Our cleaning division washes shop, station and hospital floors at night and can no longer staff every shift. We need an autonomous floor scrubber that wets, scrubs and dries hard floors by itself.

1. Volume is 200 machines a year. Aim for a factory cost of 9,000 euros each, with at most 100,000 euros of tooling in all.
2. It scrubs a path 450 mm wide, with at least 200 N on the floor, also across dips 5 mm deep.
3. It picks its water up in the same pass, also in curves.
4. It drives at up to 1 m/s and scrubs for two hours per charge, on 24 V.
5. One filling gives at least 20 litres of clean water. Frame and drives must cope with 30 kg of water.
6. It passes doors 800 mm wide, and is at most 1,000 mm long and 1,150 mm high. Filled, it weighs at most 200 kg, for our tail lifts.
7. It creeps over square door sills 10 mm high.
8. It charges at our existing docks. Their two contacts lie side by side, 44 mm apart and 520 mm above the floor, on an arm that reaches 250 mm out from the wall.
9. A stop button, or touching anything that stands on the floor ahead, stops the drives even if one switching part of the stop circuit sticks.
10. It stops before stairs and loading edges.
11. One person can push a dead machine away.
12. Cleaners change brushes and floor wiper, empty the dirty water and clear debris without tools.
13. Floors are wet with mild alkaline cleaner. A filling hose left running at 15 litres a minute must not wet the electronics.

---

## What the sill, the dips and the door ask

I budget 130 kg dry, so 160 kg with water, or 1,570 N. I expect about 45% of it, 700 N, on the front support. The loads that size the machine are:

- **Sill:** a 100 mm wheel at a 10 mm step needs a push of 30/40 of its load, or 525 N.
- **Scrubbing:** 200 N must remain when the brushes drop 5 mm.
- **Suction:** the fan can pull 12 kPa on the dirty tank's walls.

## Fitting 450 mm of brush into a metre

| Choice | Taken | Rejected, and why |
|---|---|---|
| Brushes | two discs, 225 mm, side by side | one 460 mm disc: only 268 mm lie between the caster's sweep and the tyres, so length would pass 1,000 mm |
| Running gear | two driven wheels and one caster | steered drive wheel: needs a steering motor and its feedback; two casters: need suspension to keep four wheels down |
| Front wheel | 100 mm | 75 mm: the sill would take 0.93 × 700 = 650 N, above the drives' 600 N peak |
| Floor wiper | trailing squeegee, swinging 30° each way | fixed beam: stands askew to the path in curves, so water runs to one end instead of the suction port |
| Body skins | pressure-formed | injection-moulded: six large tools would break the tooling limit |

The brushes stand 230 mm ahead of the axle and counter-rotate. Their outer tufts flare, so no stripe stays between them, and together they sweep 460 mm. The battery lies low over the axle. Two upright tanks stand above it, and the electronics hang on a dry bulkhead ahead of them. Two front legs end in skids 15 mm above the floor, which catch the machine if it is pushed over.

## What each axis needs and gets

| Axis | Needed | Available |
|---|---|---|
| Each wheel, at the sill | 525 N × 0.1 m / 2 = 26 N·m | 20 rated, 30 N·m peak |
| Each brush | 138 N × 0.4 friction × 0.095 m = 5.2 N·m | 6 rated, 9 N·m peak |
| Deck lift | about 150 N of deck | 500 N |
| Squeegee lift, at the rope | 80 N × 330/215 = 123 N | 500 × 60/54 / 2 = 278 N |

**Wheels.** Each 250 W motor drives through a 30:1 planetary gearbox. At 96 rpm a 200 mm tyre runs 1 m/s. Two 6204 bearings carry the 20 mm shaft, and the tyre's middle lies only 17 mm outside the outer bearing's. At peak torque the 6 mm key presses on the aluminium rim with 3,000 N / (2.5 × 12 mm) = 100 MPa; 6061-T6 yields at 240. One lever frees both spring brakes for pushing.

**Deck.** Four 150 mm links hold it level. They swing evenly about the horizontal as it rises 50 mm, so it shifts only 2 mm lengthwise. The actuator presses through two springs of 5.7 N/mm each (2 mm wire, 16 mm mean diameter, six coils), set 11 mm. That gives 125 N, plus about 150 N of deck. In a 5 mm dip 68 + 150 = 218 N remain. Another 15 mm of downward travel makes up for worn bristles.

**Squeegee.** Its beam rests on the blades and two small casters, and rolls 2° each way with the floor. An actuator turns a lever, whose pulley doubles the travel of a wire rope, and this raises the arm by 9°. As it rises, a finger enters a V on the chassis and straightens the beam. Open clamping slots let the beam break away when it catches.

## Keeping water where it belongs

The clean tank holds 0.078 m² × 0.319 m = 25 litres up to its full switch. A pump feeds 0.6 litres a minute into cups on the brushes' backs. Air carries dirty water up a 38 mm hose into a debris basket, then leaves past a float and down a standpipe to the fan. The standpipe is welded to the tank, so no seal in the fan's air passage lies under water. The fan's 12 kPa puts about 0.49 × 0.012 × 194² / 5² = 9 MPa on the tank's flat end walls; HDPE's creep under it has to be worked out.

A kerb makes the plate above the tanks a spill tray. Brimful, it puts 77 mm of head on a 22 mm drain: 1.23 m/s × 380 mm² × 0.6 is about 17 litres a minute. Split glands seal the cables through this plate.

## Processes for 200 machines a year

| Pieces | Material | Process | What it asks of the shape |
|---|---|---|---|
| Skins | ABS, 3 mm | pressure forming, routing | sloped recess walls, blended edges |
| Tanks | HDPE, 5 mm | rotational moulding | 4 mm of play round sump and neck |
| Chassis, walls, shelf | mild steel S235, 3 and 4 mm | laser, folding, some welding | bends of one thickness; rivet bushes for threads |
| Drive brackets | steel S355, 8 mm | laser, folding | inner bend of 12 mm |
| Deck and squeegee | stainless 304 | laser, rolling, welding | constant radii |
| Shafts and pins | stainless 303 | turning | plain steps |
| Rims, housings, hubs | aluminium 6061-T6 | turning | both bearing seats in one set-up |
| Bushes, pulleys, yoke | acetal | turning, milling | simple bores |
| Float housing and cage, basket, dock block, clip | PA12 | powder printing | no draft needed |
| Blades | NBR, 3 mm | cut flat | bent round their walls |

The tooling limit decides this list: only the skins and tanks need large tools. Steel rather than aluminium sheet costs mass, which the 200 kg limit allows. Motors, actuators, caster, battery, fan, pump, sensors and brushes are bought.

## Power, cables and stopping

With every motor at its rating the main line carries 24 + 18 + 12 = 54 A, through 16 mm² wire and a 60 A fuse. Cables pass grommets and are tied to mounts; those to the deck hang in slack loops.

Stop button and bumper open two force-guided relays, whose contacts lie in series. They drop the main contactor and open the drivers' torque-off inputs. After a bump, two more relays bridge the bumper only and forbid forward drive, so the machine can back off.

The front drop sensors look down 82 mm ahead of the trailing caster's contact. The machine therefore runs at 1 m/s only over floor that its camera has seen, and at 0.2 m/s elsewhere.

## Building it and reaching into it

The welded chassis takes squeegee arm, drives, caster and deck, then battery, skirt, walls, electronics, shelf and lower harnesses. The tanks drop in and the top plate clamps them. Upper harnesses, skins, roof, brushes and squeegee follow.

Magnets hold the brushes and their doors in the skirt. Two knobs free the squeegee and two open the tank hatch. The drain hose unclips at the rear. For service the battery slides out there too, once the rear skin, the suction hose and a gate are off.

## Check against the brief

| Need | Verdict |
|---|---|
| 1 Cost and tooling | not costed, which must be done before release; formed skins, folded sheet and printed small parts serve it |
| 2 Width and pressure | width met: 460 mm; force not shown: with worn bristles the splash guards' 12 N rest on the floor, which leaves 206 N in a 5 mm dip on an estimated deck weight, so the springs must be set 13 mm, not 11, which takes 2 of the 15 mm kept for wear |
| 3 Pick-up in curves | to be tested; the squeegee is 700 mm wide |
| 4 Speed | met: 3,000 / 30 = 100 rpm, or 1.05 m/s |
| 4 Running time | missed: 24 V × 60 Ah / 750 W = 1.9 h |
| 5 Water | met: 25 litres; with 30 kg and the tanks, one lip of the shelf alone sees 400 N × 442 / 8 / 612 = 36 of 235 MPa; for the drives see 7 |
| 6 Size | met: 718 mm wide and about 960 mm long over the squeegee's swing, 1,036 mm high with the lid shut, of 800, 1,000 and 1,150 |
| 6 Mass | 144 + 30 = 174 of 200 kg by adding up the pieces, to be weighed |
| 7 Sill | missed on wet floors by calculation: 525 of 600 N, but the driven tyres carry only 870 N, so they need a friction of 0.6, then 43.6/90 = 0.48 to climb the step themselves, and floors wet with cleaner seldom give 0.4; dry floors to be tested |
| 8 Dock | met: contacts at 520 mm, 44 mm apart; the raised squeegee reaches 162 mm behind them |
| 9 Stop | missed for objects under 40 mm high, which pass below the bumper, for overhanging ones such as tabletops, which meet the body above it, and at the squeegee's ends, which stand 39 mm outside the bumper on each side and sense nothing; elsewhere two contacts in series, to be proved on each machine |
| 10 Edges | not shown: stopping distances on wet floors, from 0.2 m/s within 82 mm and from 1 m/s within the camera's view, have to be worked out, then tested |
| 11 Pushing | to be tested against the drag of the gearboxes and of brushes left down |
| 12 No tools | met for brushes, the whole squeegee, draining and debris; fitting new blades to a squeegee takes a hex key, so their straps still need latches |
| 13 Spill | met by calculation: 17 litres a minute, against 15 |
| 13 Cleaner | not shown: alkali attacks the aluminium rims, housings and hubs above about pH 9; the buyer must name the cleaner's pH, or they become stainless |

Weak spots that stay open:

- The dirty tank reports full at about 18.5 litres, so a full clean tank may need a stop to drain; the buyer has to agree, or the tank must grow.
- At 0.6 litres a minute a filling lasts about 40 minutes, so one charge spans several fillings; whether staff can refill it is still to be asked.
- Adding up the pieces suggests nearer 144 kg dry. That keeps the mass limit but raises the sill's demand to about 575 N, or 29 of each wheel's 30 N·m, until the front wheel is driven.
- At a 5 mm bump the brushes need about 6.3 N·m, or 6.7 with the springs set 13 mm, briefly above their rating.

## Unfelt obstacles, a short charge and slipping tyres

Besides the smaller changes named above, the model below still lacks three large ones, and all three hold up its release.

- **Touch:** a sprung shield from just above sill height to the roof must replace the bumper, and the squeegee's ends need safety edges, all acting on both stop channels. Camera and scanner must still see past them.
- **Charge:** the battery needs at least 2 h × 750 W / 24 V = 62.5 Ah, and 62.5 / 0.8 = 78 Ah if it is to last two hours even when aged to 80% of its capacity. Built like the present 60 Ah pack, it would weigh 18 kg instead of 14 and be about 340 mm long instead of 260. The tray lacks that room: the deck's actuator stands 20 mm ahead of the pack, the rope's lug 16 mm behind its gate, and the fan hangs 3 mm beside it. Either a denser pack has to be found, or the tray and its neighbours laid out anew.
- **Sill:** the front wheel must be driven and steered too, despite the steering motor, so that front and rear help each other up, and it must grow into the room that the caster's trail now takes. At 100 mm it meets the edge at 37°, of which a friction of 0.3 takes off 17°, so it would need 700 N × tan 20° = 255 N of the 0.3 × 870 = 261 N that the rear tyres can push: its size has to be worked out and the climb tested on wet floors.

design.py (build123d, millimetres) builds the pieces and their assembly, and ends with product, the parts list, where each made piece names the folder of its shop programs. Its other words: bodies: what moves as one, the first standing still; joins: how the copies of a body hold; joints: a tree, each at 0 in the pose drawn; stops: copies that meet at the end of a range; loops: pins that close a linkage; couples: gears, screws, belts and cables; rolls: how it runs on the floor; springs: their two ends; cables: drawn only; order: each copy with the way it comes from, and how far; show: about six seconds of the product at work; along: threaded on before the wire is fixed; carries: the load of its use; yearly: how many are made in a year; spec: the ratings, loads, sizes and flows of such a product; drives: what moves each axis; tools: tool points with their payload; unit: two parts of one bought reducer or screw; harnesses: wires and cables with their ends, holds and runs, cut to length. Part 1 of 5:

FILE: design.py
"""Autonomous floor scrubber, 450 mm class: differential drive, two disc brushes, trailing squeegee. It drives toward -y."""
import contextlib
import functools
import math

from build123d import *


# ---- Skins: pressure-formed ABS
SKIN, SEAM, CREASE_R, FACE_BLEND, VISOR_BLEND = 3, 0.5, 6, 14, 3
BODY_X, BODY_FRONT, BODY_CORNER = 276, -327, 86
BODY_REAR, BODY_REAR_CORNER = 370, 70
BODY_BOTTOM, SHOULDER, HEIGHT = 317, 930, 1022
FACE_X = BODY_X - BODY_CORNER
FRONT_SEAM, REAR_SEAM = BODY_FRONT + BODY_CORNER - 3, BODY_REAR - BODY_REAR_CORNER + 3
ROOF_RISE, ROOF_RUN = HEIGHT - SHOULDER, 86
VALLEY_Z, VALLEY_FLOOR_X, VALLEY_TOP_X, VALLEY_RAMP = 940, 59, 125, (-180, -110)
GRIP_Y, GRIP_Z, GRIP_W, GRIP_DEPTH = (-50, 234), 996, 28, 6
LID_X, LID_Y, LID_WELL, LID_T, LID_LEDGE = 170, (-98, 246), 9, 4, 30
VISOR_Z, VISOR_DEPTH, VISOR_WAIST_X, VISOR_WAIST_H, VISOR_CORNER_H = 772, 6, 102, 31, 80
VISOR_WRAP, VISOR_TIP_H, LIGHT_H, LIGHT_CORNER_H, LIGHT_TIP_H, LIGHT_WRAP = 82, 24, 8, 15, 4, 52
WINDOW_Z, WINDOW_W, WINDOW_H = 723, 76, 18
CAMERA_Z, CAMERA_TILT = WINDOW_Z + 11, 25  # it sees from level down to the floor 0.53 m ahead
PANEL_X, PANEL_Z = 178, (482, 690)
PANEL_SCREWS = [(x, z) for x in (10 - PANEL_X, PANEL_X - 10) for z in (PANEL_Z[0] + 10, PANEL_Z[1] - 10)]
NICHE_X, NICHE_TOP, NICHE_DEPTH = 176, 400, 28
SONAR_Z, SONAR_D, PORT_W, PORT_H, PORT_HOLE = 445, 12, 26, 48, 20
INSET = [(126, 834), (274, 545), (290, 545), (290, 756), (230, 834)]  # y, z
INSET_TAIL = [(42, 834), (62, 812), (170, 806), (170, 834)]
LAMP = [(146, 824), (182, 758), (276, 758), (225, 824)]
LAMP_LEAD, LEAD_HOLE, TRIM_T = (208, 790), 12, 2
PLINTH_X, PLINTH_FRONT, PLINTH_CORNER, PLINTH_DRAFT = 290, -340, 53, 1.5
PLINTH_REAR, PLINTH_REAR_CORNER = 384, 78
PLINTH_BOTTOM, PLINTH_TOP, PLINTH_REAR_TOP, PLINTH_RAMP = 190, 292, 322, (80, 196)
PLINTH_BEVEL, PLINTH_CORNER_Z = (11, 18), 255
TONGUE_X, TONGUE_DROP = (98, 116), 10
WELL_X, WELL_Y = BODY_X - 18, (-305, BODY_REAR - 18)  # the base cover's opening
SKIRT_T, SKIRT_X, SKIRT_FRONT, SKIRT_CORNER, SKIRT_R = 2.5, 282, -332, 50, 16
SKIRT_Z, SKIRT_END, SKIRT_RISE = (35, 232), 220, (26, 72)
DOOR_Y, DOOR_TOP, DOOR_EAR, DOOR_MAGNET, CATCH_Z, CATCH_REACH = (-190, 130), 186, (10, 26), (13, 5), 130, 13  # brush doors in the skirt
BUMPER_Z, BUMPER_END, BUMPER_NOSE, BUMPER_LIP, BUMPER_R = (40, 90), -228, 26, 9, 66
HOSE_SLOT_W, HOSE_SLOT_Z = 110, (375, 540)
BATTERY_WAY_X, BATTERY_WAY_Z = 92, 273  # the notch in the base cover that the battery slides out by
SERVICE_X, SERVICE_Z = 150, (505, 672)  # the opening behind the front panel, for fuses and plugs
SIDE_DOOR, SIDE_DOOR_LAP = (-120, 105, 345, 470), 24  # y and z of the way to strainer, brake lever and battery plugs
DRAIN_CLIP_Z, REAR_SONAR, REAR_CAMERA_Z, REAR_POST_X = 800, (170, 385), 640, -110
DOCK_X, DOCK_Z, DOCK_W, DOCK_H = 130, 520, 90, 50
SCREEN_W, SCREEN_H, STOP_X, KEY_X, PANEL_HOLE = 180, 104, 135, -135, 22.3  # IEC 60947-5-1 holes
TOP_CAMERA_Y, AERIAL_Y, AERIAL_Z = -290, -212, 986
HINGE_X, HINGE_PITCH, HINGE_REACH = 90, 30, 18
PLINTH_POSTS = [(-205, -268), (205, -268)], [(-185, 338), (185, 338)]
ROOF_POSTS = [(x, y) for x in (-154, 154) for y in (-60, 215)]

# ---- Frame: laser-cut and folded steel
CHASSIS_Z, CHASSIS_T, CHASSIS_FLANGE, LUG_T, HEAVY_T, FRAME_T, FRAME_FLANGE = 240, 4, 40, 6, 8, 3, 35
CHASSIS_TOP = CHASSIS_Z + CHASSIS_T
CHASSIS_X, CHASSIS_FRONT, CHASSIS_REAR = SKIRT_X - SKIRT_T - 2 * CHASSIS_T, SKIRT_FRONT + SKIRT_T + 2 * CHASSIS_T, 354
CHASSIS_BACK = CHASSIS_REAR + 2 * CHASSIS_T
CHASSIS_PLAN = [(215, CHASSIS_FRONT), (CHASSIS_X, -262), (CHASSIS_X, 280), (198, CHASSIS_REAR)]
CROSS_TUBE, CROSS_TUBE_Y = (540, 40, 20, 2), (-140, 120, 294)
SKIRT_SCREW_Z, SKIRT_SCREW_X, SKIRT_SCREW_Y = 216, (-150, 0, 150), (-220, -20, 180)
BUMPER_SCREW_X, BUMPER_LEAD_X, BUMPER_MID = (-205, -70, 70, 205), -165, sum(BUMPER_Z) / 2
WALL_X, WALL_Y, WALL_TOP, WALL_FLANGE = 230, (-184, 285), 887, 25
WALL_SCREW_X, WALL_SCREW_Y = 244, (-168, 50, 260)
WALL_WINDOWS = [(-125, 40, 285, 455), (100, 250, 285, 455), (-125, 5, 525, 855), (75, 250, 525, 855)]
BULKHEAD_Y, BULKHEAD_Z, BULKHEAD_SCREWS = WALL_Y[0], (335, 880), [(-160, z) for z in (360, 610, 850)]
SHELF_TOP, SHELF_Y, SHELF_SCREWS = 500, (-140, 270), [(y, 477) for y in (-110, 45, 245)]
SHELF_LIP_X, SHELF_LIP_Y = 212, (-169, 281)
SHELF_BACK = SHELF_LIP_Y[1] + 2 * FRAME_T
LEG_AT, LEG, SKID_Z, SKID_H = (234, -262), 40, 15, 10
TOP_PLATE_Z = WALL_TOP + FRAME_T
UPRIGHT_Y, UPRIGHT_X, UPRIGHT_BOTTOM, UPRIGHT_POSTS = -312, 184, 470, [(-168, 605), (168, 605)]
CLEAT, CLEAT_REACH, CLEAT_X, CLEAT_Y = (40, 30, 60, 3), BODY_X - SKIN - WALL_SCREW_X, 120, (-110, 210)
UPRIGHT_SCREW_X, UPRIGHT_SCREW_Y = 60, BODY_FRONT + SKIN + CLEAT_REACH
HOOK_W, HOOK_Y, HOOK_X = 40, (-120, 250), 128
BUFFER = (21, 25, BODY_X - SKIN - WALL_X - 0.3)
BUFFERS = [(-168, 322), (55, 322), (-168, 505), (40, 505), (200, 505), (-168, 735), (40, 735)]  # y, z
WAIST_T, WAIST_BACK, WAIST_WALL = 1.5, -229, 30
EDGE_BREAK = 0.3  # on long sheet pieces that a hand meets
CLEAR = {3: 3.4, 4: 4.5, 5: 5.5, 6: 6.6, 8: 9}  # ISO 273 medium
RIVET_BUSH = {4: (7, 9.5, 3.8), 5: (8.4, 11, 4.4), 6: (9.7, 12.5, 5.7)}  # hole, body, its height
PITCH = {3: 0.5, 4: 0.7, 5: 0.8, 6: 1, 8: 1.25}

# ---- Wheel drives and caster
AXLE_Y, TRACK, WHEEL_D, WHEEL_W, RIM_D, RIM_WEB = 210, 420, 200, 50, 170, 24
AXLE_Z = WHEEL_D / 2
BRACKET_X, BRACKET_W, BRACKET_FOOT = 160, 120, 64
DRIVE_BOLTS = [(x, y) for x in (30, 50) for y in (-42, 42)]  # from the bracket's outer face and the axle
BEARING, BEARING_GAP, END_PLAY = (20, 47, 14), 10, 0.5  # 6204-2RS
HOUSING_D, HOUSING_L, HOUSING_FLANGE, HOUSING_PCD, HOUSING_SEAT = 60, 49, 8, 76, 40  # its end clears the rim by more than the shaft's end play
SEAL, SEAL_GAP, SLEEVE_L = (25, 40, 7), 1, 11  # DIN 3760
GEARBOX_D, GEARBOX_L, STATOR_L, BRAKE, ENCODER, WHEEL_RATIO = 90, 56, 43, (76, 25), (56, 20), 30
STUB_D, STUB_L, ROTOR_SHAFT = 16, 32, 10
END_WASHER, END_THREAD, RIM_WINDOW_D, RIM_WINDOW_PCD = (30, 4), 19, 25, 105
CASTER_Y, CASTER_D, CASTER_W, CASTER_TRAIL, CASTER_H, CASTER_PLATE, CASTER_BOLT, CASTER_POST = AXLE_Y - 450, 100, 32, 32, 128, 96, 36, 50
RELEASE_R, BRAKE_LEVER_AT, BRAKE_LEVER_EAR, BOWDEN_AT = 53, (70, 435), 18, (145, 160)

# ---- Brush deck
DECK_Y, DECK_Z, DECK_T, DECK_R, DECK_LIFT = AXLE_Y - 230, 68, 6, 122, 50
DECK_TOP = DECK_Z + DECK_T
BRUSH_X, BRUSH_D, BRISTLE_H, BRUSH_BACK, BRUSH_BOSS, TUFT_D = 115, 225, 24, 10, (80, 10), 18
HUB_HEX, HUB_PLAY, HUB_NOSE, HUB_CONE, HUB_L = 41.5, 0.5, 24, (32, 47.5, 7), 44  # the cone's tip, root and height
CUP_D, CUP_H, CUP_HOLE, FEED_R = 134, 16, 8, 60
MAGNET, MAGNET_PCD, BRUSH_RING = (10, 5), 61, (52, 74, 2)
BRUSH_MOTOR, BRUSH_FLANGE, BRUSH_PCD, BRUSH_PILOT = (100, 94), (104, 8), 118, 80
RIM_T, RIM_H, RUBBER_T, STRAP_T, STRAP_H = 4, 24, 3, 1.5, 18
LINK_L, LINK_W, LINK_X, LINK_DROP, LINK_Z = 150, 24, 192, 25, (112, 162)
LINK_Y = DECK_Y - math.sqrt(LINK_L**2 - LINK_DROP**2)
PIVOT_D, BUSH_D, BUSH_FLANGE, PIN_D = 10, 14, 3.5, 8
YOKE, YOKE_GUIDE_Y, GUIDE_L, SPRING_D, SPRING_WIRE, SPRING_L, SPRING_FREE = (120, 33, 24), 45, 70, 18, 2, 36, 47
YOKE_PIN_Z = DECK_TOP + SPRING_L + YOKE[2] / 2
DECK_FLOAT = GUIDE_L - SPRING_L - YOKE[2]
ACTUATOR_L, ACTUATOR_EYE, DECK_UP, DECK_DOWN = 230, 19.6, DECK_LIFT + DECK_FLOAT, 15  # the way down makes up for worn bristles
CRANE_Z = YOKE_PIN_Z + ACTUATOR_L
BAND_T, BAND_PLAY, BAND_Z, SPLASH_Z, SPLASH_RISE = 2, 1, (19, 66), (5, 33), DECK_DOWN  # the splash guard floats, so it takes none of the brushes' load
BAND_R, RIM_SCREW_Z, SPLASH_SCREW_Z = DECK_R + BAND_PLAY + BAND_T, DECK_Z - RIM_H / 2, (BAND_Z[0] + SPLASH_Z[1]) / 2
GUARD_SHOULDER, GUARD_THREAD, GUARD_HEAD, GUARD_SLOT = (7, 4), (5, 7), (11, 2.7), 7.6  # DIN 923 M5 x 4
FEED_HOLE, TEE_Y, FITTING_PORT = (34, -100), -105, (14, 11)  # a fitting's side port: reach, height
SPRING_COILS, YOKE_CORNER, YOKE_BORE, YOKE_SLOT, HUB_BOSS_D = 6, 10, 10.3, 2, 36

# ---- Squeegee
REAR_ARC, FRONT_ARC, BEAM_X, BLADE_X = (45, 470), (-170, 645), 330, 350  # centre y and radius of the channel's sides
BEAM_FRONT = (-105, 573)  # centre y and radius of the beam's front edge
FRONT_WALL_X, FRONT_BLADE_X = 310, 346.5  # the front blade runs on past its wall to meet the rear blade, and so shuts the channel's ends
BEAM_Z, BEAM_T, BEAM_WALL_H = 48, 4, 28
BEAM_TOP, BLADE_SCREW_Z, BLADE_SCREWS = BEAM_Z + BEAM_T, BEAM_Z - BEAM_WALL_H / 2, 6
SUCTION_Y, TUBE_D, TUBE_WALL, SUCTION_STUB_L = 495, 38, 1.5, 45
KNOB_AT, ROLLER_AT, GAUGE_AT = (90, 487), (320, 372), (258, 476)
ROLLER_D, ROLLER_W, ROLLER_LIFT, GAUGE_D, GAUGE_STEM = 60, 18, 20, 34, 104
ARM_Y, ARM_Z, ARM_W, ARM_WEB_Z, ARM_H, ARM_LIFT = CROSS_TUBE_Y[1], 174, 50, 152, 35, 9
SWING_Y, SWING, SWING_D, SWING_BORE, SWING_HUB, SWING_PCD = 295, 30, 20, 24, (64, 50), 44
ROPE_Y, SWING_THREAD = 335, 12
STOP_PLATE_D, STOP_R, STOP_PIN, STOP_PIN_SEAT = 66, 22, (8, 28), 19
CARRIER_TOP = BEAM_TOP + BEAM_T
ROLL_Y, ROLL_RISE, ROLL, ROLL_LUG_X = 400, 12, 2, 26
ROLL_Z, SWING_PLATE_Z = CARRIER_TOP + ROLL_RISE, CARRIER_TOP + 2 * ROLL_RISE
SWING_Z = SWING_PLATE_Z + BEAM_T
FINGER_D, FINGER_Z, FINGER_TIP, FINGER_R, FORK_X, FORK_SLOPE = 10, 140, 358, 15, 48, 40
LEVER_AT, LEVER_ARM, LEVER_POST, PULLEY_R, PULLEY_W, PULLEY_Z = (-130, 265), 60, (24, 13), 16, 9.5, 256  # the post carries the lever's rod screw over a drive bolt's head
KEEPER, KEEPER_R, LEVER_KEEPERS, GUIDE_KEEPERS = (4, 16), PULLEY_R + 5.6, (90, 170, 250), (-10, 35)  # pins 0.6 off the rims keep the slack rope in its grooves
LEVER_REACH, LEVER_TOP = ROPE_Y - PULLEY_R - LEVER_AT[1], CHASSIS_TOP + LEVER_POST[1] + BUSH_FLANGE + LUG_T
LEVER_STROKE, ROPE_ANCHOR, ROPE_EYE_H = 19, (-30, ROPE_Y - 2 * PULLEY_R), 21
ANCHOR_AT = (LEVER_AT[0] - LEVER_ARM, LEVER_AT[1] - ACTUATOR_L)

# ---- Water and air
TANK, TANK_WALL, TANK_R, TANK_EDGES, TANK_REST, FOAM = (430, 204, 375), 5, 18, (15, 7.5), (40, 160, 6), (40, 160, 8)
RIB_X, RIB_W, RIB_DEPTH = 66, 50, 18
TANK_Z, CLEAN_Y, DIRTY_Y, NECK_H = SHELF_TOP + TANK_REST[2], -66, 148, 30
NECK_TOP = TANK_Z + TANK[2] + NECK_H
FILLER_Y, FILLER_D, FILLER_BORE, HATCH, HATCH_BORE, HATCH_STUD_Y = 23, 96, 70, (280, 140), (244, 104), 88
SUMP_X, SUMP_D, SUMP_H, TANK_PORT, LEVEL_PORT = 150, 72, 18, 46, 23
TANK_PLAY, COLLAR_W, COLLAR_T = 4, 13, 2  # moulded tanks stray by 1%
KERB_X, KERB_Y, KERB_H, SPILL_AT, SPILL_OUT = 178, (-125, 298), 22, (105, 274), (105, 334)
SPILL_CUP, SPILL_TAIL, SPILL_RIBS, SPILL_HOSE_D, SPILL_HOLE = (32, 37, 55), (22, 26.5, 25), (3, 7), 31, 36  # bore, outside and length of the drain's cup and ribbed hose tail
OUTLET_THREAD, OUTLET_BOSS_L, OUTLET_PORT = (20.96, 1.814), 16, 16  # G 1/2, ISO 228
DRAIN_DROP, DRAIN_BORE, DRAIN_TAIL = 30, 27, (28, 68)
DRAIN_X, DRAIN_Z = -SUMP_X, TANK_Z - SUMP_H - DRAIN_DROP
DRAIN_CLIP_WALL, DRAIN_CLIP_MOUTH = 2.5, TUBE_D - 1.5
LEVELS = {"clean low": (CLEAN_Y, 550), "clean full": (CLEAN_Y, 830), "dirty full": (115, 752)}  # the last trips before the water lifts the float ball
INLET_Z, INLET_END, RISER_Y, RISER_R, RISER_BOTTOM = 825, 186, 336, 76, 620
PIPE_D, PIPE_BORE, STANDPIPE_Z, PIPE_FLANGE_H = 40, 32.6, (495, 836), 15  # PE pipe 40 x 3.7, EN 12201
PIPE_RING, PIPE_RING_Z, PIPE_RING_GROOVE = (39, 3), -10, (44.8, 4.2)  # squeezed by 20%
PIPE_LEAD_L, PIPE_LEAD_ANGLE, PIPE_LEAD_BLEND, PIPE_NOSE_R = 4, 15, 4, 0.5  # lead-in for the O-ring, ISO 3601-2
PIPE_L, PIPE_TIP_R = STANDPIPE_Z[1] - STANDPIPE_Z[0], PIPE_D / 2 - PIPE_LEAD_L * math.tan(math.radians(PIPE_LEAD_ANGLE))
DUCT_Z, DUCT_W, DUCT_H, DUCT_WALL, DUCT_SOCKET = 838, 48, 17, 3, 16
DUCT_REACH, DUCT_SCREWS, INSERT = TANK[0] / 2 - TANK_WALL - SUMP_X, [(-15, 10), (15, 10)], (5, 6, 8)
FLOAT_OFFSET, FLOAT_D, FLOAT_SEAT, SEAT_DROP = 66, 60, 32, 5
CAGE_BORE, CAGE_WALL, CAGE_DEPTH, CAGE_LAP, CAGE_PLAY, CAGE_DRAIN = 72, 2, 100, 15, 0.3, 16
CAGE_SLOT, CAGE_SLOTS, CAGE_ROWS, CAGE_TONGUE, BARB_Z, BARB = 1.5, 72, [(-58, -23), (-98, -62)], (12, 20), -4, 0.6
FAN_INLET, FAN_SEAL = (64, 14), (42, 64, 15)  # the foam ring is squeezed by a third, and still seals with the tank 4 aside
FAN_D, FAN_H, FAN_MOUNT_L, EXHAUST_D, EXHAUST_DROP, EXHAUST_L = 126, 125, 30, 32, 28, 185
FAN_Z = SHELF_TOP - FRAME_T - FAN_MOUNT_L
STAY_X, STAY_W, STAY_Z, STAY_SCREWS = 38, 48, 735, [(53, 324), (53, 342)]
FAN_MOUNTS = [(x, y) for x in (-35, 35) for y in (-70, 70)]
PUMP_AT, VALVE_AT = (164, -10), (158, -167)

# ---- Electrics
BATTERY, BATTERY_Y, BATTERY_PLAY, SLEEPER, SLEEPER_Y = (168, 260, 211), 150, 1, (160, 30, 30, 2), (42, 250)
TRAY_Z, TRAY_END, GATE_SCREWS = CHASSIS_TOP + SLEEPER[2], BATTERY_Y + BATTERY[1] / 2 + BATTERY_PLAY, [(-62, 258), (62, 258)]
BATTERY_PAD = (100, 160, 8)  # 1 clear of the pack, which it keeps from jumping
LIDAR_Y, LIDAR_HOOD = -265, 44
DROP_SENSOR, DROP_SCREW_X, FRONT_DROP_Z, REAR_DROP = (36, 24, 12), 10, 100, (165, 218)
GROMMET_HOLE, STANDOFF_L, BOARD_T = 25, 12, 1.6
CHASSIS_GROMMETS = [(-115, AXLE_Y), (115, AXLE_Y), (BUMPER_LEAD_X, -210), FEED_HOLE, (-LEG_AT[0], -215), (LEG_AT[0], -215), BOWDEN_AT]
STRAIN_RELIEFS, MOTOR_CABLE_D = [(125, -202), (-125, -202)], 6.3
BULKHEAD_GROMMETS = [(x, 476) for x in (-190, -95, -25, 190)]
GLANDS = {"Console": ((-195, -212), 6), "Camera": ((-140, -255), 3.5), "Aerial": ((140, -255), 2.8), "Screen": ((195, -212), 4)}  # place in the top plate, cable
GLAND_THREAD, GLAND_FLATS, GLAND_H = 10, 32, 18  # M25 x 1.5, EN 60423
CONTROL_BOARD, CONTROL_AT, POWER_BOARD, POWER_AT = (200, 120), (0, 670), (150, 90), (75, 545)
BRANCH_FUSES, FUSE_PEG = [(-30 + 27 * k, -3) for k in range(4)], 2.4
POWER_TERMINALS, TERMINAL_H, TERMINAL_PITCH, TERMINAL_PIN = [(5, 24), (-55, -14)], 6.5, 4.4, 1.85
# Cased units with two ears: length, width, height, and the place on the bulkhead (x, z) or chassis (x, y)
CASES = {"computer": (170, 84, 50), "wheel drive": (130, 86, 35), "brush driver": (70, 86, 35), "contactor": (52, 44, 40),
         "fuse": (50, 26, 40), "lidar": (50, 50, 40), "pump": (150, 60, 62), "valve": (60, 30, 36), "camera": (90, 25, 25)}
EAR, EAR_T = 9, 4
ON_BULKHEAD = [("computer", (0, 792), 0), ("wheel drive", (0, 402), 0), ("brush driver", (-140, 402), 0), ("brush driver", (140, 402), 0),
               ("contactor", (-75, 550), 90), ("fuse", (-145, 550), 0)]
ON_CHASSIS = [("lidar", (0, LIDAR_Y), 0), ("pump", PUMP_AT, 90), ("valve", VALVE_AT, 0)]
STUD_PITCH, BUSBAR_T, RING_T, THIN_NUT_H, TIE_MOUNT_H = 30, 2, 1, 3.2, 5


# ---------------------------------------------------------------- Planes and shared features

X, Y, Z = Vector(1, 0, 0), Vector(0, 1, 0), Vector(0, 0, 1)
SIDES = (-1, 1)
CUT = Mode.SUBTRACT
ON_FLOOR = (Align.CENTER, Align.CENTER, Align.MIN)
KEY_SEAT, KEY_WAY = {5: 3, 6: 3.5}, {5: 2.3, 6: 2.8}  # DIN 6885 depths in shaft and hub
E_CLIP = {6: (12, 0.7), 8: (16, 1)}  # DIN 6799 groove: outside, thickness


def level(z):
    """Sketch plane in x and y, facing up."""
    return Plane.XY.offset(z)


def across(y):
    """Sketch plane in x and z, facing forward."""
    return Plane.XZ.offset(-y)


def along(x):
    """Sketch plane in y and z, facing +x."""
    return Plane.YZ.offset(x)


def both_sides(points):
    """A half outline, completed by its mirror image."""
    return [*points, *[(-u, v) for u, v in reversed(points)]]


def corners(u0, u1, v0, v1):
    return [(u0, v0), (u1, v0), (u1, v1), (u0, v1)]


def polar(radius, angle, centre=(0, 0)):
    return (centre[0] + radius * math.cos(math.radians(angle)), centre[1] + radius * math.sin(math.radians(angle)))


def octagon(x, front, rear, corner, rear_corner):
    return both_sides([(x - corner, front), (x, front + corner), (x, rear - rear_corner), (x - rear_corner, rear)])


def outline(points, radius=0, grow=0):
    """A polygon sketch, grown all round, with rounded corners."""
    area = sum(a[0] * b[1] - b[0] * a[1] for a, b in zip(points, [*points[1:], points[0]]))
    with BuildSketch(mode=Mode.PRIVATE) as sketch:
        Polygon(*(points if area > 0 else points[::-1]), align=None)
        if grow:
            offset(amount=grow, kind=Kind.INTERSECTION)
        if radius:
            fillet(sketch.vertices(), radius)
    return sketch.sketch


def pad(plane, points, depth, radius=0, mode=Mode.ADD):
    """Extrudes an outline from a plane."""
    extrude(plane * outline(points, radius), amount=depth, dir=plane.z_dir, mode=mode)


def bosses(plane, points, diameter, depth, mode=Mode.ADD):
    with BuildSketch(plane, mode=Mode.PRIVATE) as sketch:
        with Locations(*points):
            Circle(diameter / 2)
    extrude(sketch.sketch, amount=depth, dir=plane.z_dir, mode=mode)


def holes(plane, points, diameter, depth):
    bosses(plane, points, diameter, depth, CUT)


def disc(diameter, z0, z1, mode=Mode.ADD):
    bosses(level(z0), [(0, 0)], diameter, z1 - z0, mode)


def bore(diameter, z0, z1):
    disc(diameter, z0, z1, CUT)


def hexagon(flats, z0, z1, mode=Mode.ADD):
    pad(level(z0), [polar(flats / math.sqrt(3), 60 * k) for k in range(6)], z1 - z0, mode=mode)


def turned(profile, mode=Mode.ADD):
    """Revolves (radius, z) points about z."""
    revolve(Plane.XZ * outline(profile), Axis.Z, mode=mode)


def flange(middle, out, up, width, height, t, radius=None):
    """A square bend on a plate's edge, of inner radius t unless given. middle lies on the edge, on the face that the flange rises from."""
    plane, r = Plane(middle, x_dir=out, z_dir=out.cross(up)), radius or t
    with BuildSketch(plane, mode=Mode.PRIVATE) as section:
        with BuildLine():
            CenterArc((0, r), r, -90, 90)
            CenterArc((0, r), r + t, -90, 90)
            Line((0, 0), (0, -t))
            Polyline((r, r), (r, height), (r + t, height), (r + t, r))
        make_face()
    extrude(section.sketch, amount=width / 2, both=True)


def break_edges(piece, t, size):
    """Chamfers the cut outline on both sides of a sheet piece of thickness t; with size 0 it stays as the laser leaves it."""
    sides = [face for face in piece.faces() if 2 * face.area > t * sum(edge.length for edge in face.edges())]
    rims = [edge for face in sides for edge in face.outer_wire().edges()]
    if size:
        chamfer([edge for edge in rims if rims.count(edge) == 1], size)


def faceted(planes, grow=0, radius=0):
    """The convex solid behind (point, outward normal) planes, grown all round, with rounded edges if a radius is given."""
    with BuildPart(mode=Mode.PRIVATE) as block:
        Box(2400, 2400, 2400)
        for point, normal in planes:
            split(bisect_by=Plane(point, z_dir=normal).offset(-radius if radius else grow), keep=Keep.BOTTOM)
        if radius:
            offset(amount=radius + grow, kind=Kind.ARC)
    return block.part


def mirrored(planes):
    return [((-Vector(p).X, Vector(p).Y, Vector(p).Z), (-Vector(n).X, Vector(n).Y, Vector(n).Z)) for p, n in planes]


def banks(plane, points, draft):
    """The drafted walls of a pocket along a counter-clockwise run of points."""
    spots = [plane.from_local_coords(p) for p in points]
    return [(a, (b - a).cross(plane.z_dir).normalized() - plane.z_dir * math.tan(math.radians(draft))) for a, b in zip(spots, spots[1:])]


def pocket(plane, points, depth, grow, draft=45, radius=0):
    """A formed pocket under a convex mouth."""
    ends = [(plane.origin - plane.z_dir * depth, -plane.z_dir), (plane.origin + plane.z_dir * (1 + 2 * radius), plane.z_dir)]
    return faceted(ends + banks(plane, [*points, points[0]], draft), grow, radius)


def stepped(outside, inside=(), start=0, edge=0.5):
    """A turned body from (diameter, length) steps along z, outside and inside, with its outer corners chamfered."""
    def run(steps):
        ends = [start + sum(length for _, length in steps[:k]) for k in range(len(steps) + 1)]
        return [Vector(d / 2, z) for (d, _), z0, z1 in zip(steps, ends, ends[1:]) for z in (z0, z1)]

    ring = run(outside) + run(inside or [(0, sum(length for _, length in outside))])[::-1]
    profile = []
    for a, b, c in zip([ring[-1], *ring], ring, [*ring[1:], ring[0]]):
        broken = b.X > 0 and (b - a).cross(c - b).Z > 0 and min((b - a).length, (c - b).length) > 2.5 * edge > 0
        profile += [b + (a - b).normalized() * edge, b + (c - b).normalized() * edge] if broken else [b]
    turned([(p.X, p.Y) for p in profile])


def groove(diameter, z, width):
    turned(corners(diameter / 2, diameter / 2 + 20, z, z + width), CUT)


def tapped_end(size, z, depth, at=(0, 0)):
    """A blind thread from an end face; the tap drill goes three pitches further. depth is signed along z."""
    holes(level(z), [at], size, depth)
    holes(level(z), [at], round(size - PITCH[size] + 0.01, 1), depth + math.copysign(3 * PITCH[size], depth))


def key_slot(shaft, width, length, z, mode=CUT):
    """A DIN 6885 A key on the +x side of a shaft, or its seat."""
    with BuildSketch(Plane((shaft / 2 - KEY_SEAT[width], 0, z), x_dir=Z, z_dir=X), mode=Mode.PRIVATE) as seat:
        SlotOverall(length, width)
    extrude(seat.sketch, amount=width, dir=X, mode=mode)


def keyway(shaft, width, z0, z1):
    pad(level(z0), corners(0, shaft / 2 + KEY_WAY[width], -width / 2, width / 2), z1 - z0, mode=CUT)


def bolt_circle(diameter, count=4, first=45):
    return [polar(diameter / 2, first + 360 * k / count) for k in range(count)]


# Socket mouths by their makers' standards: width, height, depth
PLUGS = {"SB50": (35.5, 16, 15), "XT90": (21, 10, 10), "XT60": (15.5, 8.2, 8), "MR60": (19, 8, 8), "MR30": (11.7, 5.5, 6), "RJ45": (13.5, 13, 13), "SMA": (8, 8, 4),
         "USB-A": (12.5, 5.1, 12), "USB-C": (8.4, 2.6, 6.5), "JST SH 2": (3, 2.8, 2.5), "JST PH 2": (5.8, 4.5, 4.5), "JST PH 3": (7.8, 4.5, 4.5),
         "JST XH 2": (7.3, 5.7, 5), "JST XH 5": (14.8, 5.7, 5), **{f"Micro-Fit 2x{n}": (3 * n + 0.9, 6.9, 6) for n in (2, 3, 4)}}
M8_SOCKET = (8, 5.5, 7)  # IEC 61076-2-104: outside, bore, length
CAMERA_BACK = Plane((0, 0, 8.4)).rotated((CAMERA_TILT, 0, 0)).offset(-CASES["camera"][2] / 2)
# Sockets of the bought units: plug, place on the unit, way out, way along the pins
SOCKETS = {
    "computer": {"supply": ("Micro-Fit 2x2", (-85, -24, 16), -X, Y), "depth camera": ("USB-A", (-85, 0, 36), -X, Y), "top camera": ("USB-A", (-85, 22, 28), -X, Y),
                 "aerial": ("SMA", (70, 28, 50), Z, X), "screen": ("USB-A", (85, 22, 28), X, Y), "rear camera": ("USB-A", (85, 0, 36), X, Y), "lidar": ("RJ45", (85, -24, 22), X, Y)},
    "wheel drive": {"supply": ("XT90", (40, 24, 35), Z, X), "bus": ("JST XH 5", (0, 14, 35), Z, X),
                    "left motor": ("MR60", (50, -43, 18), -Y, X), "left feedback": ("Micro-Fit 2x4", (30, -43, 18), -Y, X),
                    "right motor": ("MR60", (-50, -43, 18), -Y, X), "right feedback": ("Micro-Fit 2x4", (-30, -43, 18), -Y, X)},
    "brush driver": {"supply": ("XT60", (-15, 30, 35), Z, X), "bus": ("JST XH 5", (20, 14, 35), Z, X), "motor": ("MR30", (0, -43, 18), -Y, X)},
    "battery": {"main": ("SB50", (45, -130, 149), -Y, X), "auxiliary": ("Micro-Fit 2x2", (45, -130, 118), -Y, X), "charge": ("XT90", (20, 130, 139), Y, X)},
    "vacuum fan": {"supply": ("XT60", (11, -48, -100), -Y, X), "speed": ("JST XH 2", (-11, -48, -100), -Y, X)},
    "actuator case": {"": ("Micro-Fit 2x3", (58, 0, -31), X, Y)},
    "bumper strip": {"": ("M8 4", (BUMPER_LEAD_X, SKIRT_FRONT - FRAME_T + 8 + M8_SOCKET[2], BUMPER_MID), Y, X)},
    "drop sensor": {"": ("M8 3", (0, DROP_SENSOR[1] / 2 + M8_SOCKET[2], 7.5), Y, X)},
    "pump": {"": ("M8 3", (-33, 0, CASES["pump"][2] + M8_SOCKET[2]), Z, X)},
    "brake lever base": {"": ("JST XH 2", (0, 28, 9), Y, X)},
    "lidar": {"": ("RJ45", (25, 0, 24), X, Y)},
    "depth camera": {"": ("USB-C", CAMERA_BACK.from_local_coords((-32, 0)), -CAMERA_BACK.z_dir, X)},
    "screen": {"": ("USB-C", (0, 0, -8), -Z, X)},
    "level switch": {"": ("JST PH 2", (0, 0, 11), Z, X)},
    "front sonar": {"": ("JST PH 3", (0, 0, -12), -Z, X)},
    "corner sonar": {"": ("JST PH 3", (0, 0, -16), -Z, X)},
    "light bar": {"": ("JST SH 2", (0, BODY_FRONT + 11, VISOR_Z), Y, X)},
    "left lamp": {"": ("JST PH 2", (-7, *LAMP_LEAD), -X, Y)},
    "right lamp": {"": ("JST PH 2", (7, *LAMP_LEAD), X, Y)},
}


def sockets(unit):
    for plug, spot, out, row in SOCKETS[unit].values():
        mouth = Plane(spot, x_dir=row, z_dir=out)
        if plug.startswith("M8"):
            outside, inside, length = M8_SOCKET
            bosses(mouth, [(0, 0)], outside, -length)
            holes(mouth, [(0, 0)], inside, -length)
            continue
        width, height, depth = PLUGS[plug]
        pad(mouth, corners(-width / 2, width / 2, -height / 2, height / 2), -depth, mode=CUT)
        pad(mouth.offset(-0.5), corners(-width / 3, width / 3, -height / 6, height / 6), -depth)  # contact carrier


def ear_holes(unit, at=(0, 0), turn=0):
    return [polar(CASES[unit][0] / 2 + EAR, turn + half, at) for half in (0, 180)]


def board_holes(size, at=(0, 0)):
    middles = [(0, -1), (0, 1)] if size == CONTROL_BOARD else [(0, 1)]
    return [(at[0] + u * (size[0] / 2 - 6), at[1] + v * (size[1] / 2 - 6)) for u, v in corners(-1, 1, -1, 1) + middles]


# ---------------------------------------------------------------- Skins

FRONT = across(BODY_FRONT)
CHAMFER = Plane((FACE_X, BODY_FRONT, 0), x_dir=(1, 1, 0), z_dir=(1, -1, 0))
PORTS = [Plane((s * (FACE_X + BODY_CORNER / 2), BODY_FRONT + BODY_CORNER / 2, SONAR_Z), x_dir=Z, z_dir=(s, -1, 0)) for s in SIDES]
CONSOLE = Plane((0, BODY_REAR - ROOF_RUN / 2, SHOULDER + ROOF_RISE / 2), x_dir=X, z_dir=(0, ROOF_RISE, ROOF_RUN))
GRIPS = [Plane((s * (BODY_X - (GRIP_Z - SHOULDER) * ROOF_RUN / ROOF_RISE), sum(GRIP_Y) / 2, GRIP_Z), x_dir=Y, z_dir=(s * ROOF_RISE, 0, ROOF_RUN)) for s in SIDES]
GRIP_L = GRIP_Y[1] - GRIP_Y[0]
VALLEY_BANK = Vector(VALLEY_Z - HEIGHT, 0, VALLEY_TOP_X - VALLEY_FLOOR_X)
AERIAL = Plane((VALLEY_FLOOR_X - (AERIAL_Z - VALLEY_Z) * VALLEY_BANK.Z / VALLEY_BANK.X, AERIAL_Y, AERIAL_Z), x_dir=Y, z_dir=VALLEY_BANK)
BODY_PLAN = octagon(BODY_X, BODY_FRONT, BODY_REAR, BODY_CORNER, BODY_REAR_CORNER)
HINGE_SCREWS = {leaf: [(s * HINGE_X + k * HINGE_PITCH / 2, LID_Y[1] + way * HINGE_REACH) for s in SIDES for k in SIDES] for leaf, way in (("cover", 1), ("lid", -1))}
CONSOLE_HOLES = [(KEY_X, 0), (0, 0), (STOP_X, 0)]
SCREEN_SCREWS = corners(-70, 70, -25, 25)
DOCK_SCREWS = [(DOCK_X + s * (DOCK_W / 2 + 9), DOCK_Z) for s in SIDES]
REAR_POSTS = [*DOCK_SCREWS, (REAR_POST_X, DOCK_Z)]
SIDE_DOOR_SCREWS = [(y + s * 13, sum(SIDE_DOOR[2:]) / 2) for s, y in zip(SIDES, SIDE_DOOR)]
LID_STRAP_L = 200
STRAP_SCREWS = [(s * HINGE_X, LID_Y[1] - LID_STRAP_L + 6) for s in SIDES]


def body_prism(inset, radius, front_radius=None):
    with BuildPart(mode=Mode.PRIVATE) as prism:
        extrude(level(PLINTH_BOTTOM) * outline(BODY_PLAN, grow=-inset), amount=HEIGHT + 50 - PLINTH_BOTTOM)
        fillet(prism.edges().filter_by(Axis.Z).sort_by(Axis.Y)[2:], radius)
        fillet(prism.edges().filter_by(Axis.Z).sort_by(Axis.Y)[:2], front_radius or radius)
    return prism.part


def visor_recess(grow):
    """The bow-tie recess that wraps round both front corners."""
    waist, corner, tip = (h / 2 + VISOR_DEPTH + 1 for h in (VISOR_WAIST_H, VISOR_CORNER_H, VISOR_TIP_H))
    wrap = VISOR_WRAP + VISOR_DEPTH
    wing = banks(FRONT, [(FACE_X, VISOR_Z + corner), (VISOR_WAIST_X, VISOR_Z + waist)], 45)
    wing += banks(FRONT, [(VISOR_WAIST_X, VISOR_Z - waist), (FACE_X, VISOR_Z - corner)], 45)
    wing += [((0, BODY_FRONT - 2, 0), -Y)]
    mitre = Plane(CHAMFER.origin, z_dir=X + CHAMFER.x_dir)
    end = banks(CHAMFER, [(0, VISOR_Z - corner), (wrap, VISOR_Z - tip), (wrap, VISOR_Z + tip), (0, VISOR_Z + corner)], 45)[1]
    with BuildPart(mode=Mode.PRIVATE) as recess:
        add(faceted(wing, grow))
        split(bisect_by=mitre, keep=Keep.BOTTOM)
        mirror(about=mitre)
        split(bisect_by=Plane(end[0], z_dir=end[1]).offset(grow), keep=Keep.BOTTOM)
        mirror(about=Plane.YZ)
        add(pocket(FRONT, corners(-150, 150, VISOR_Z - waist, VISOR_Z + waist), 2 * VISOR_DEPTH, grow))
        add(body_prism(VISOR_DEPTH + grow, CREASE_R - grow), mode=CUT)
        fillet(recess.edges(Select.NEW), VISOR_BLEND + grow)
    return recess.part


@functools.cache
def body_form(inset):
    """The upper body, inset from its show face."""
    with BuildPart(mode=Mode.PRIVATE) as form:
        add(body_prism(inset, CREASE_R - inset, FACE_BLEND - inset))
        for mouth in (INSET, INSET_TAIL):
            hollow = pocket(along(BODY_X), mouth, 4, inset)
            add([hollow, hollow.mirror(Plane.YZ)], mode=CUT)
        add(visor_recess(inset), mode=CUT)
        rim = SKIN + 1.5
        add(pocket(FRONT, corners(-PANEL_X - rim, PANEL_X + rim, PANEL_Z[0] - rim, PANEL_Z[1] + rim), SKIN, inset, radius=SKIN), mode=CUT)
        add(pocket(FRONT, corners(-NICHE_X, NICHE_X, 100, NICHE_TOP), NICHE_DEPTH, inset, 10, SKIN), mode=CUT)
        rear = Plane((0, BODY_REAR, 0), x_dir=-X, z_dir=Y)
        add(pocket(rear, corners(-90, 90, 590, 850), 5, inset), mode=CUT)  # stiffening field
    return form.part


@functools.cache
def roof_form(inset):
    """The hipped roof with its sensor valley, grip recesses and lid well."""
    slopes = [(plane.origin, plane.z_dir) for plane in (*GRIPS, CONSOLE)] + [((0, BODY_FRONT, SHOULDER), (0, -ROOF_RISE, ROOF_RUN))]
    bank = [((VALLEY_FLOOR_X, 0, VALLEY_Z), -VALLEY_BANK)]
    ramp = ((0, VALLEY_RAMP[0], VALLEY_Z), (0, HEIGHT - VALLEY_Z, VALLEY_RAMP[0] - VALLEY_RAMP[1]))
    valley = [*bank, *mirrored(bank), ramp, (Z * VALLEY_Z, -Z), (Z * (HEIGHT + 20), Z), (Y * (BODY_FRONT - 60), -Y)]
    with BuildPart(mode=Mode.PRIVATE) as form:
        add(faceted([*slopes, (Z * HEIGHT, Z), (Z * (SHOULDER - 40), -Z)], -inset, CREASE_R))
        add(faceted(valley, inset, SKIN), mode=CUT)
        for grip in GRIPS:
            add(pocket(grip, corners(-GRIP_L / 2, GRIP_L / 2, -GRIP_W / 2, GRIP_W / 2), GRIP_DEPTH, inset, radius=SKIN), mode=CUT)
        add(pocket(level(HEIGHT), corners(-LID_X, LID_X, *LID_Y), LID_WELL, inset, 20, CREASE_R), mode=CUT)
    return form.part


@functools.cache
def plinth_form(inset):
    """The base cover: a bevelled ring whose top steps up toward the rear."""
    plan = octagon(PLINTH_X, PLINTH_FRONT, PLINTH_REAR, PLINTH_CORNER, PLINTH_REAR_CORNER)
    walls = banks(level(PLINTH_BOTTOM), [*plan, plan[0]], -PLINTH_DRAFT)
    run, rise = PLINTH_BEVEL

    def bevel(wall, z, back=0, slope=run / rise):
        out = Vector(wall[1].X, wall[1].Y)
        return wall[0] + (Z - out * wall[1].Z) * (z - PLINTH_BOTTOM) - out * back, out + Z * slope

    ring = [*walls, (Z * (PLINTH_BOTTOM - 50), -Z)]
    corner = [bevel(walls[0], PLINTH_CORNER_Z), bevel(walls[0], PLINTH_CORNER_Z + rise, run, 1.4)]
    grade = (PLINTH_REAR_TOP - PLINTH_TOP) / (PLINTH_RAMP[1] - PLINTH_RAMP[0])
    edge = [((bevel(walls[1], PLINTH_TOP - rise)[0].X, PLINTH_RAMP[0], PLINTH_TOP - rise), (rise, -grade * run, run))]
    ramp = [((0, PLINTH_RAMP[0], PLINTH_TOP), (0, -grade, 1)), *edge, *mirrored(edge)]
    with BuildPart(mode=Mode.PRIVATE) as form:
        add(faceted([*ring, *[bevel(w, PLINTH_TOP - rise) for w in walls], *corner, *mirrored(corner), (Z * PLINTH_TOP, Z)], -inset))
        add(faceted([*ring, *[bevel(w, PLINTH_REAR_TOP - rise) for w in walls], *ramp, (Z * PLINTH_REAR_TOP, Z), ((0, 0, 0), -Y)], -inset))
    return form.part


def gables(corner, bottom):
    """A front or rear skin seen square on: its chamfers run up to a point between the roof's slopes."""
    peak = SHOULDER + corner / 2 * ROOF_RISE / ROOF_RUN
    return both_sides([(BODY_X, bottom), (BODY_X, SHOULDER), (BODY_X - corner / 2, peak), (BODY_X - corner, SHOULDER)])


def front_openings():
    with BuildSketch(mode=Mode.PRIVATE) as sketch:
        with Locations((0, WINDOW_Z)):
            SlotOverall(WINDOW_W, WINDOW_H)
        with Locations((0, SONAR_Z), (0, VISOR_Z)):
            Circle(SONAR_D / 2)
        add(outline(corners(-SERVICE_X, SERVICE_X, *SERVICE_Z), 15))
        with Locations(*PANEL_SCREWS):
            Circle(CLEAR[5] / 2)
    return sketch.sketch


def make_front_skin():
    with BuildPart() as skin:
        add(body_form(0))
        add(body_form(SKIN), mode=CUT)
        pad(across(FRONT_SEAM - SEAM), gables(BODY_CORNER, BODY_BOTTOM), 100, mode=Mode.INTERSECT)
        extrude(FRONT * front_openings(), amount=-20, mode=CUT)
        for port in PORTS:
            holes(port, [(0, 0)], PORT_HOLE, -2 * SKIN)
    return skin.part


def rear_openings():
    with BuildSketch(mode=Mode.PRIVATE) as sketch:
        add(outline(corners(-HOSE_SLOT_W / 2, HOSE_SLOT_W / 2, *HOSE_SLOT_Z), 15))
        with Locations((SUMP_X, FAN_Z - EXHAUST_DROP)):
            Circle(EXHAUST_D / 2 + 1.5)
        with Locations((DRAIN_X, DRAIN_Z)):
            Circle(21)
        with Locations((DOCK_X, DOCK_Z)):
            RectangleRounded(DOCK_W + 1, DOCK_H + 1, 4)
        with Locations(*REAR_POSTS):
            Circle(3)
        with Locations((DRAIN_X, DRAIN_CLIP_Z)):
            Circle(2.5)
        with Locations(*both_sides([REAR_SONAR])):
            Circle(PORT_HOLE / 2)
        with Locations((DOCK_X, REAR_CAMERA_Z)):
            Circle(PANEL_HOLE / 2)
    return sketch.sketch


def rear_outline(over=0):
    """Gables above, and a tongue below that shuts the battery's way."""
    low, x, z = PLINTH_REAR_TOP + 1, BATTERY_WAY_X - 8, BATTERY_WAY_Z + 2
    return [(-BODY_X - over, low), (-x - 8, low), (-x, low - 8), (-x, z), (x, z), (x, low - 8), (x + 8, low), (BODY_X + over, low), *gables(BODY_REAR_CORNER, low)[1:-1]]


def make_rear_skin():
    with BuildPart() as skin:
        add(body_form(0))
        add(body_form(SKIN), mode=CUT)
        pad(across(REAR_SEAM + SEAM), rear_outline(), -100, mode=Mode.INTERSECT)
        extrude(across(BODY_REAR) * rear_openings(), amount=20, mode=CUT)
    return skin.part


def side_outline(over=0):
    low, high = PLINTH_TOP + 1, PLINTH_REAR_TOP + 1
    front, rear, top = FRONT_SEAM - over, REAR_SEAM + over, SHOULDER + over
    return [(front, low), (PLINTH_RAMP[0], low), (PLINTH_RAMP[1], high), (rear, high), (rear, top), (front, top)]


@functools.cache
def side_shell():
    with BuildPart() as skin:
        add(body_form(0))
        add(body_form(SKIN), mode=CUT)
        pad(along(FACE_X), side_outline(), 100, mode=Mode.INTERSECT)
        holes(along(BODY_X), [LAMP_LEAD], LEAD_HOLE, -20)
    return skin.part


def side_door_openings():
    with BuildSketch(mode=Mode.PRIVATE) as sketch:
        add(outline(corners(*SIDE_DOOR), 15))
        with Locations(*SIDE_DOOR_SCREWS):
            Circle(3)
    return sketch.sketch


def make_left_skin():
    shell = side_shell()
    with BuildPart() as skin:
        add(shell)
        extrude(along(BODY_X) * side_door_openings(), amount=-SKIN, dir=X, mode=CUT)
    return skin.part


def make_right_skin():
    shell = side_shell()
    with BuildPart() as skin:
        mirror(shell, about=Plane.YZ)
    return skin.part


def make_side_door():
    with BuildPart() as door:
        extrude(along(BODY_X) * outline(corners(*SIDE_DOOR), 20, SIDE_DOOR_LAP), amount=SKIN, dir=X)
        holes(along(BODY_X), SIDE_DOOR_SCREWS, CLEAR[4], SKIN)
    return door.part


def roof_plan():
    """The roof's corners are trimmed to lie behind the gables."""
    over = 20
    back = 2 * over + (SKIN + SEAM) * math.sqrt(2)
    return octagon(BODY_X + over, BODY_FRONT - over, BODY_REAR + over, BODY_CORNER + back, BODY_REAR_CORNER + back)


def roof_openings():
    with BuildSketch(mode=Mode.PRIVATE) as sketch:
        add(outline(corners(-LID_X, LID_X, LID_Y[0] - 12, LID_Y[1] + 20), 12, -LID_LEDGE))
        with Locations((0, TOP_CAMERA_Y)):
            Circle(PANEL_HOLE / 2)
        with Locations(*ROOF_POSTS):
            Circle(3)
        with Locations(*HINGE_SCREWS["cover"]):
            Circle(2.5)
    return sketch.sketch


def make_top_cover():
    with BuildPart() as cover:
        add(roof_form(0))
        add(roof_form(SKIN), mode=CUT)
        pad(level(SHOULDER + SEAM), roof_plan(), 100, mode=Mode.INTERSECT)
        extrude(level(SHOULDER) * roof_openings(), amount=100, mode=CUT)
        holes(CONSOLE, CONSOLE_HOLES, PANEL_HOLE, -2 * SKIN)
        holes(CONSOLE, SCREEN_SCREWS, CLEAR[4], -2 * SKIN)
        holes(AERIAL, [(0, 0)], PANEL_HOLE, -2 * SKIN)
    return cover.part


def plinth_opening():
    return outline(both_sides([(150, WELL_Y[0]), (190, -245), (WELL_X, -215), (WELL_X, 300), (160, 318), (160, WELL_Y[1])]), 8)


def make_base_cover():
    lower_edge = [(TONGUE_X[0], PLINTH_BOTTOM - TONGUE_DROP), (TONGUE_X[1], PLINTH_BOTTOM), (300, PLINTH_BOTTOM), (300, 100)]
    with BuildPart() as cover:
        add(plinth_form(0))
        add(plinth_form(SKIN), mode=CUT)
        pad(across(0), both_sides(lower_edge), 400, mode=CUT)
        pad(level(PLINTH_BOTTOM), corners(-300, 300, 0, 400), -100, mode=CUT)
        extrude(level(PLINTH_BOTTOM) * plinth_opening(), amount=200, mode=CUT)
        pad(level(BATTERY_WAY_Z), corners(-BATTERY_WAY_X, BATTERY_WAY_X, 0, 400), 100, mode=CUT)
        holes(level(PLINTH_BOTTOM), PLINTH_POSTS[0] + PLINTH_POSTS[1], 6, 200)
    return cover.part


def front_band(outer, inner, height, wrap):
    """The left half of a strip that follows the front face and runs on round the corner."""
    floor = VISOR_DEPTH + CREASE_R
    extrude(level(VISOR_Z) * (outline(BODY_PLAN, floor - outer, -outer) - outline(BODY_PLAN, floor - inner, -inner)), amount=height / 2, both=True)
    pad(level(0), corners(0, BODY_X - 20, BODY_FRONT, 0), HEIGHT, mode=Mode.INTERSECT)
    split(bisect_by=Plane(CHAMFER.from_local_coords((wrap, 0)), z_dir=CHAMFER.x_dir), keep=Keep.BOTTOM)

def bow_tie(outer, inner, heights, wrap, reach):
    """A strip round the front that swells toward both corners; heights are those at its waist, at the corner and at reach beyond it."""
    flat = 5
    front_band(outer, inner, heights[1], wrap)
    for s in SIDES:
        waist, corner, tip, beyond = (VISOR_Z + s * h / 2 for h in (*heights, 120))
        pad(FRONT, [(0, waist), (VISOR_WAIST_X, waist), (FACE_X - flat, corner), (FACE_X - flat, beyond), (0, beyond)], -10, mode=CUT)
        pad(CHAMFER, [(flat, corner), (reach, tip), (reach, beyond), (flat, beyond)], -10, mode=CUT)
    mirror(about=Plane.YZ)


def make_visor():
    with BuildPart() as visor:
        bow_tie(VISOR_DEPTH - TRIM_T, VISOR_DEPTH, (VISOR_WAIST_H - 1, VISOR_CORNER_H - 4, VISOR_TIP_H + 4), VISOR_WRAP - 1, VISOR_WRAP)
        holes(FRONT, [(0, VISOR_Z)], LIGHT_H - 1, -10)
    return visor.part


def make_light_bar():
    with BuildPart() as bar:
        bow_tie(1, VISOR_DEPTH - TRIM_T, (LIGHT_H, LIGHT_CORNER_H, LIGHT_TIP_H), LIGHT_WRAP, LIGHT_WRAP + 1)
        bosses(FRONT.offset(-2), [(0, VISOR_Z)], LIGHT_H - 2, -9)
        sockets("light bar")
    return bar.part


def make_front_panel():
    with BuildPart() as panel:
        pad(FRONT, corners(-PANEL_X, PANEL_X, *PANEL_Z), -SKIN, 3)
        holes(FRONT, PANEL_SCREWS, CLEAR[5], -SKIN)
    return panel.part


def make_camera_window():
    with BuildPart() as pane:
        with BuildSketch():
            SlotOverall(WINDOW_W - 0.2, WINDOW_H - 0.2)
        extrude(amount=-TRIM_T)
    return pane.part


def make_side_inset():
    with BuildPart() as inset:
        extrude(along(0) * outline(INSET, 1.5, -5), amount=TRIM_T / 2, both=True)
        holes(along(-1), [LAMP_LEAD], LEAD_HOLE, 2)
    return inset.part


def make_side_lamp(side):
    """A light frame round a dark lens."""
    with BuildPart() as lamp:
        extrude(along(0) * outline(LAMP, 3, -1), amount=side * 4)
        extrude(along(side * 4) * outline(LAMP, 2, -12), amount=-side * 2.5, mode=CUT)
        bosses(along(0), [LAMP_LEAD], 10, -side * 7)
        sockets("left lamp" if side > 0 else "right lamp")
    return lamp.part


def make_lamp_lens():
    with BuildPart() as lens:
        extrude(along(0) * outline(LAMP, 2, -12.3), amount=TRIM_T / 2, both=True)
    return lens.part


def make_lid():
    with BuildPart() as lid:
        extrude(level(HEIGHT) * outline(corners(-LID_X, LID_X, *LID_Y), 6, -4), amount=-LID_T)
        with BuildSketch(level(HEIGHT)):
            with Locations((0, LID_Y[0] + 40)):
                SlotOverall(90, 24)
        extrude(amount=-LID_T, mode=CUT)
        holes(level(HEIGHT), HINGE_SCREWS["lid"] + STRAP_SCREWS, 5, -LID_T)
    return lid.part


def make_hinge_bar():
    """Spreads the hinges' load along the roof."""
    y = LID_Y[1] + HINGE_REACH
    with BuildPart() as bar:
        pad(level(HEIGHT - SKIN), corners(-150, 150, y - 12, y + 12), -FRAME_T, 4)
        holes(level(HEIGHT - SKIN), HINGE_SCREWS["cover"], 4, -FRAME_T)
    return bar.part


def make_lid_strap():
    """Carries a hinge's moment out into the lid; the origin lies under the hinge's axis."""
    with BuildPart() as strap:
        pad(level(0), both_sides([(9, -LID_STRAP_L - 4), (23, -30), (23, -8)]), -FRAME_T, 4)
        holes(level(0), [*both_sides([(HINGE_PITCH / 2, -HINGE_REACH)]), (0, STRAP_SCREWS[0][1] - LID_Y[1])], 4, -FRAME_T)
    return strap.part


SKIRT_PLAN = octagon(SKIRT_X, SKIRT_FRONT, 500, SKIRT_CORNER, SKIRT_CORNER)
SKIRT_SIDE = [(-400, SKIRT_Z[0]), (SKIRT_RISE[0], SKIRT_Z[0]), (SKIRT_END, SKIRT_RISE[1]), (SKIRT_END, SKIRT_Z[1]), (-400, SKIRT_Z[1])]
BUMPER_SCREWS = [(x, BUMPER_MID) for x in BUMPER_SCREW_X]


def skirt_band(inner, outer, profile):
    """A strip folded round the front; profile is its outline from the side."""
    extrude(outline(SKIRT_PLAN, SKIRT_R + outer, outer) - outline(SKIRT_PLAN, SKIRT_R + inner, inner), amount=CHASSIS_Z)
    pad(along(-400), profile, 800, mode=Mode.INTERSECT)


def door_outline(gap=0):
    """A brush door hangs by its ears on two steps of the skirt."""
    front, rear, top, step = DOOR_Y[0] + gap, DOOR_Y[1] - gap, DOOR_TOP - gap, DOOR_TOP - DOOR_EAR[1]
    return [(front, 0), (rear, 0), (rear, step), (rear + DOOR_EAR[0], step), (rear + DOOR_EAR[0], top), (front - DOOR_EAR[0], top), (front - DOOR_EAR[0], step), (front, step)]


def make_brush_door(edge=EDGE_BREAK):
    with BuildPart() as door:
        pad(along(-SKIRT_T / 2), door_outline(SEAM), SKIRT_T, SKIRT_T)
        pad(along(-SKIRT_T / 2), SKIRT_SIDE, SKIRT_T, mode=Mode.INTERSECT)
        break_edges(door, SKIRT_T, edge)
    return door.part


def make_door_catch():
    with BuildPart() as catch:
        pad(level(0), corners(-16, 2 * CATCH_REACH, -40, 40), DOOR_MAGNET[1], 4)
        holes(level(0), [(CATCH_REACH, 0)], DOOR_MAGNET[0] + 0.2, DOOR_MAGNET[1])
    return catch.part


def make_skirt(edge=EDGE_BREAK):
    with BuildPart() as skirt:
        skirt_band(-SKIRT_T, 0, SKIRT_SIDE)
        pad(along(-400), door_outline(), 800, SKIRT_T, CUT)
        holes(along(-400), [(y, SKIRT_SCREW_Z) for y in SKIRT_SCREW_Y], 6, 800)
        holes(across(SKIRT_FRONT), [(x, SKIRT_SCREW_Z) for x in SKIRT_SCREW_X], 6, -SKIRT_T)
        holes(across(SKIRT_FRONT), BUMPER_SCREWS, CLEAR[6], -SKIRT_T)
        holes(across(SKIRT_FRONT), [(BUMPER_LEAD_X, BUMPER_MID)], LEAD_HOLE, -SKIRT_T)
        break_edges(skirt, SKIRT_T, edge)
    return skirt.part


def make_bumper_carrier():
    with BuildPart() as carrier:
        skirt_band(0, FRAME_T, corners(-400, BUMPER_END, *BUMPER_Z))
        holes(across(SKIRT_FRONT), BUMPER_SCREWS, 6, FRAME_T)
        holes(across(SKIRT_FRONT), [(BUMPER_LEAD_X, BUMPER_MID)], LEAD_HOLE, FRAME_T)
    return carrier.part


def make_bumper_strip():
    """A round nose under a slim lip, on the carrier."""
    low, high = BUMPER_Z
    with BuildPart() as strip:
        extrude(level(low) * outline(corners(-SKIRT_X, SKIRT_X, SKIRT_FRONT, 0), BUMPER_R, FRAME_T + BUMPER_NOSE), amount=BUMPER_NOSE)
        fillet(strip.edges().filter_by(Plane.XY), BUMPER_NOSE / 2 - 1)
        extrude(level(low) * outline(SKIRT_PLAN, SKIRT_R + FRAME_T + BUMPER_LIP, FRAME_T + BUMPER_LIP), amount=high - low)
        fillet(strip.edges().group_by(Axis.Z)[-1], BUMPER_LIP / 2)
        extrude(outline(SKIRT_PLAN, SKIRT_R + FRAME_T, FRAME_T), amount=high, mode=CUT)
        split(bisect_by=across(BUMPER_END))
        bosses(across(SKIRT_FRONT - FRAME_T), [(BUMPER_LEAD_X, BUMPER_MID)], 11, -8)
        sockets("bumper strip")
        holes(across(SKIRT_FRONT - FRAME_T), BUMPER_SCREWS, 10, 1)
    return strip.part


def make_waist_plate(edge=EDGE_BREAK):
    x = BODY_X - 6
    with BuildPart() as plate:
        pad(level(PLINTH_TOP), both_sides([(FACE_X - 3, BODY_FRONT + 4), (x, FRONT_SEAM + 4), (x, WAIST_BACK)]), WAIST_T)
        flange((0, WAIST_BACK, PLINTH_TOP + WAIST_T), Y, Z, 2 * x, WAIST_WALL, WAIST_T)
        holes(level(PLINTH_TOP), [(0, LIDAR_Y)], LIDAR_HOOD + 4, WAIST_T)
        holes(level(PLINTH_TOP), PLINTH_POSTS[0], CLEAR[5], WAIST_T)
        break_edges(plate, WAIST_T, edge)
    return plate.part
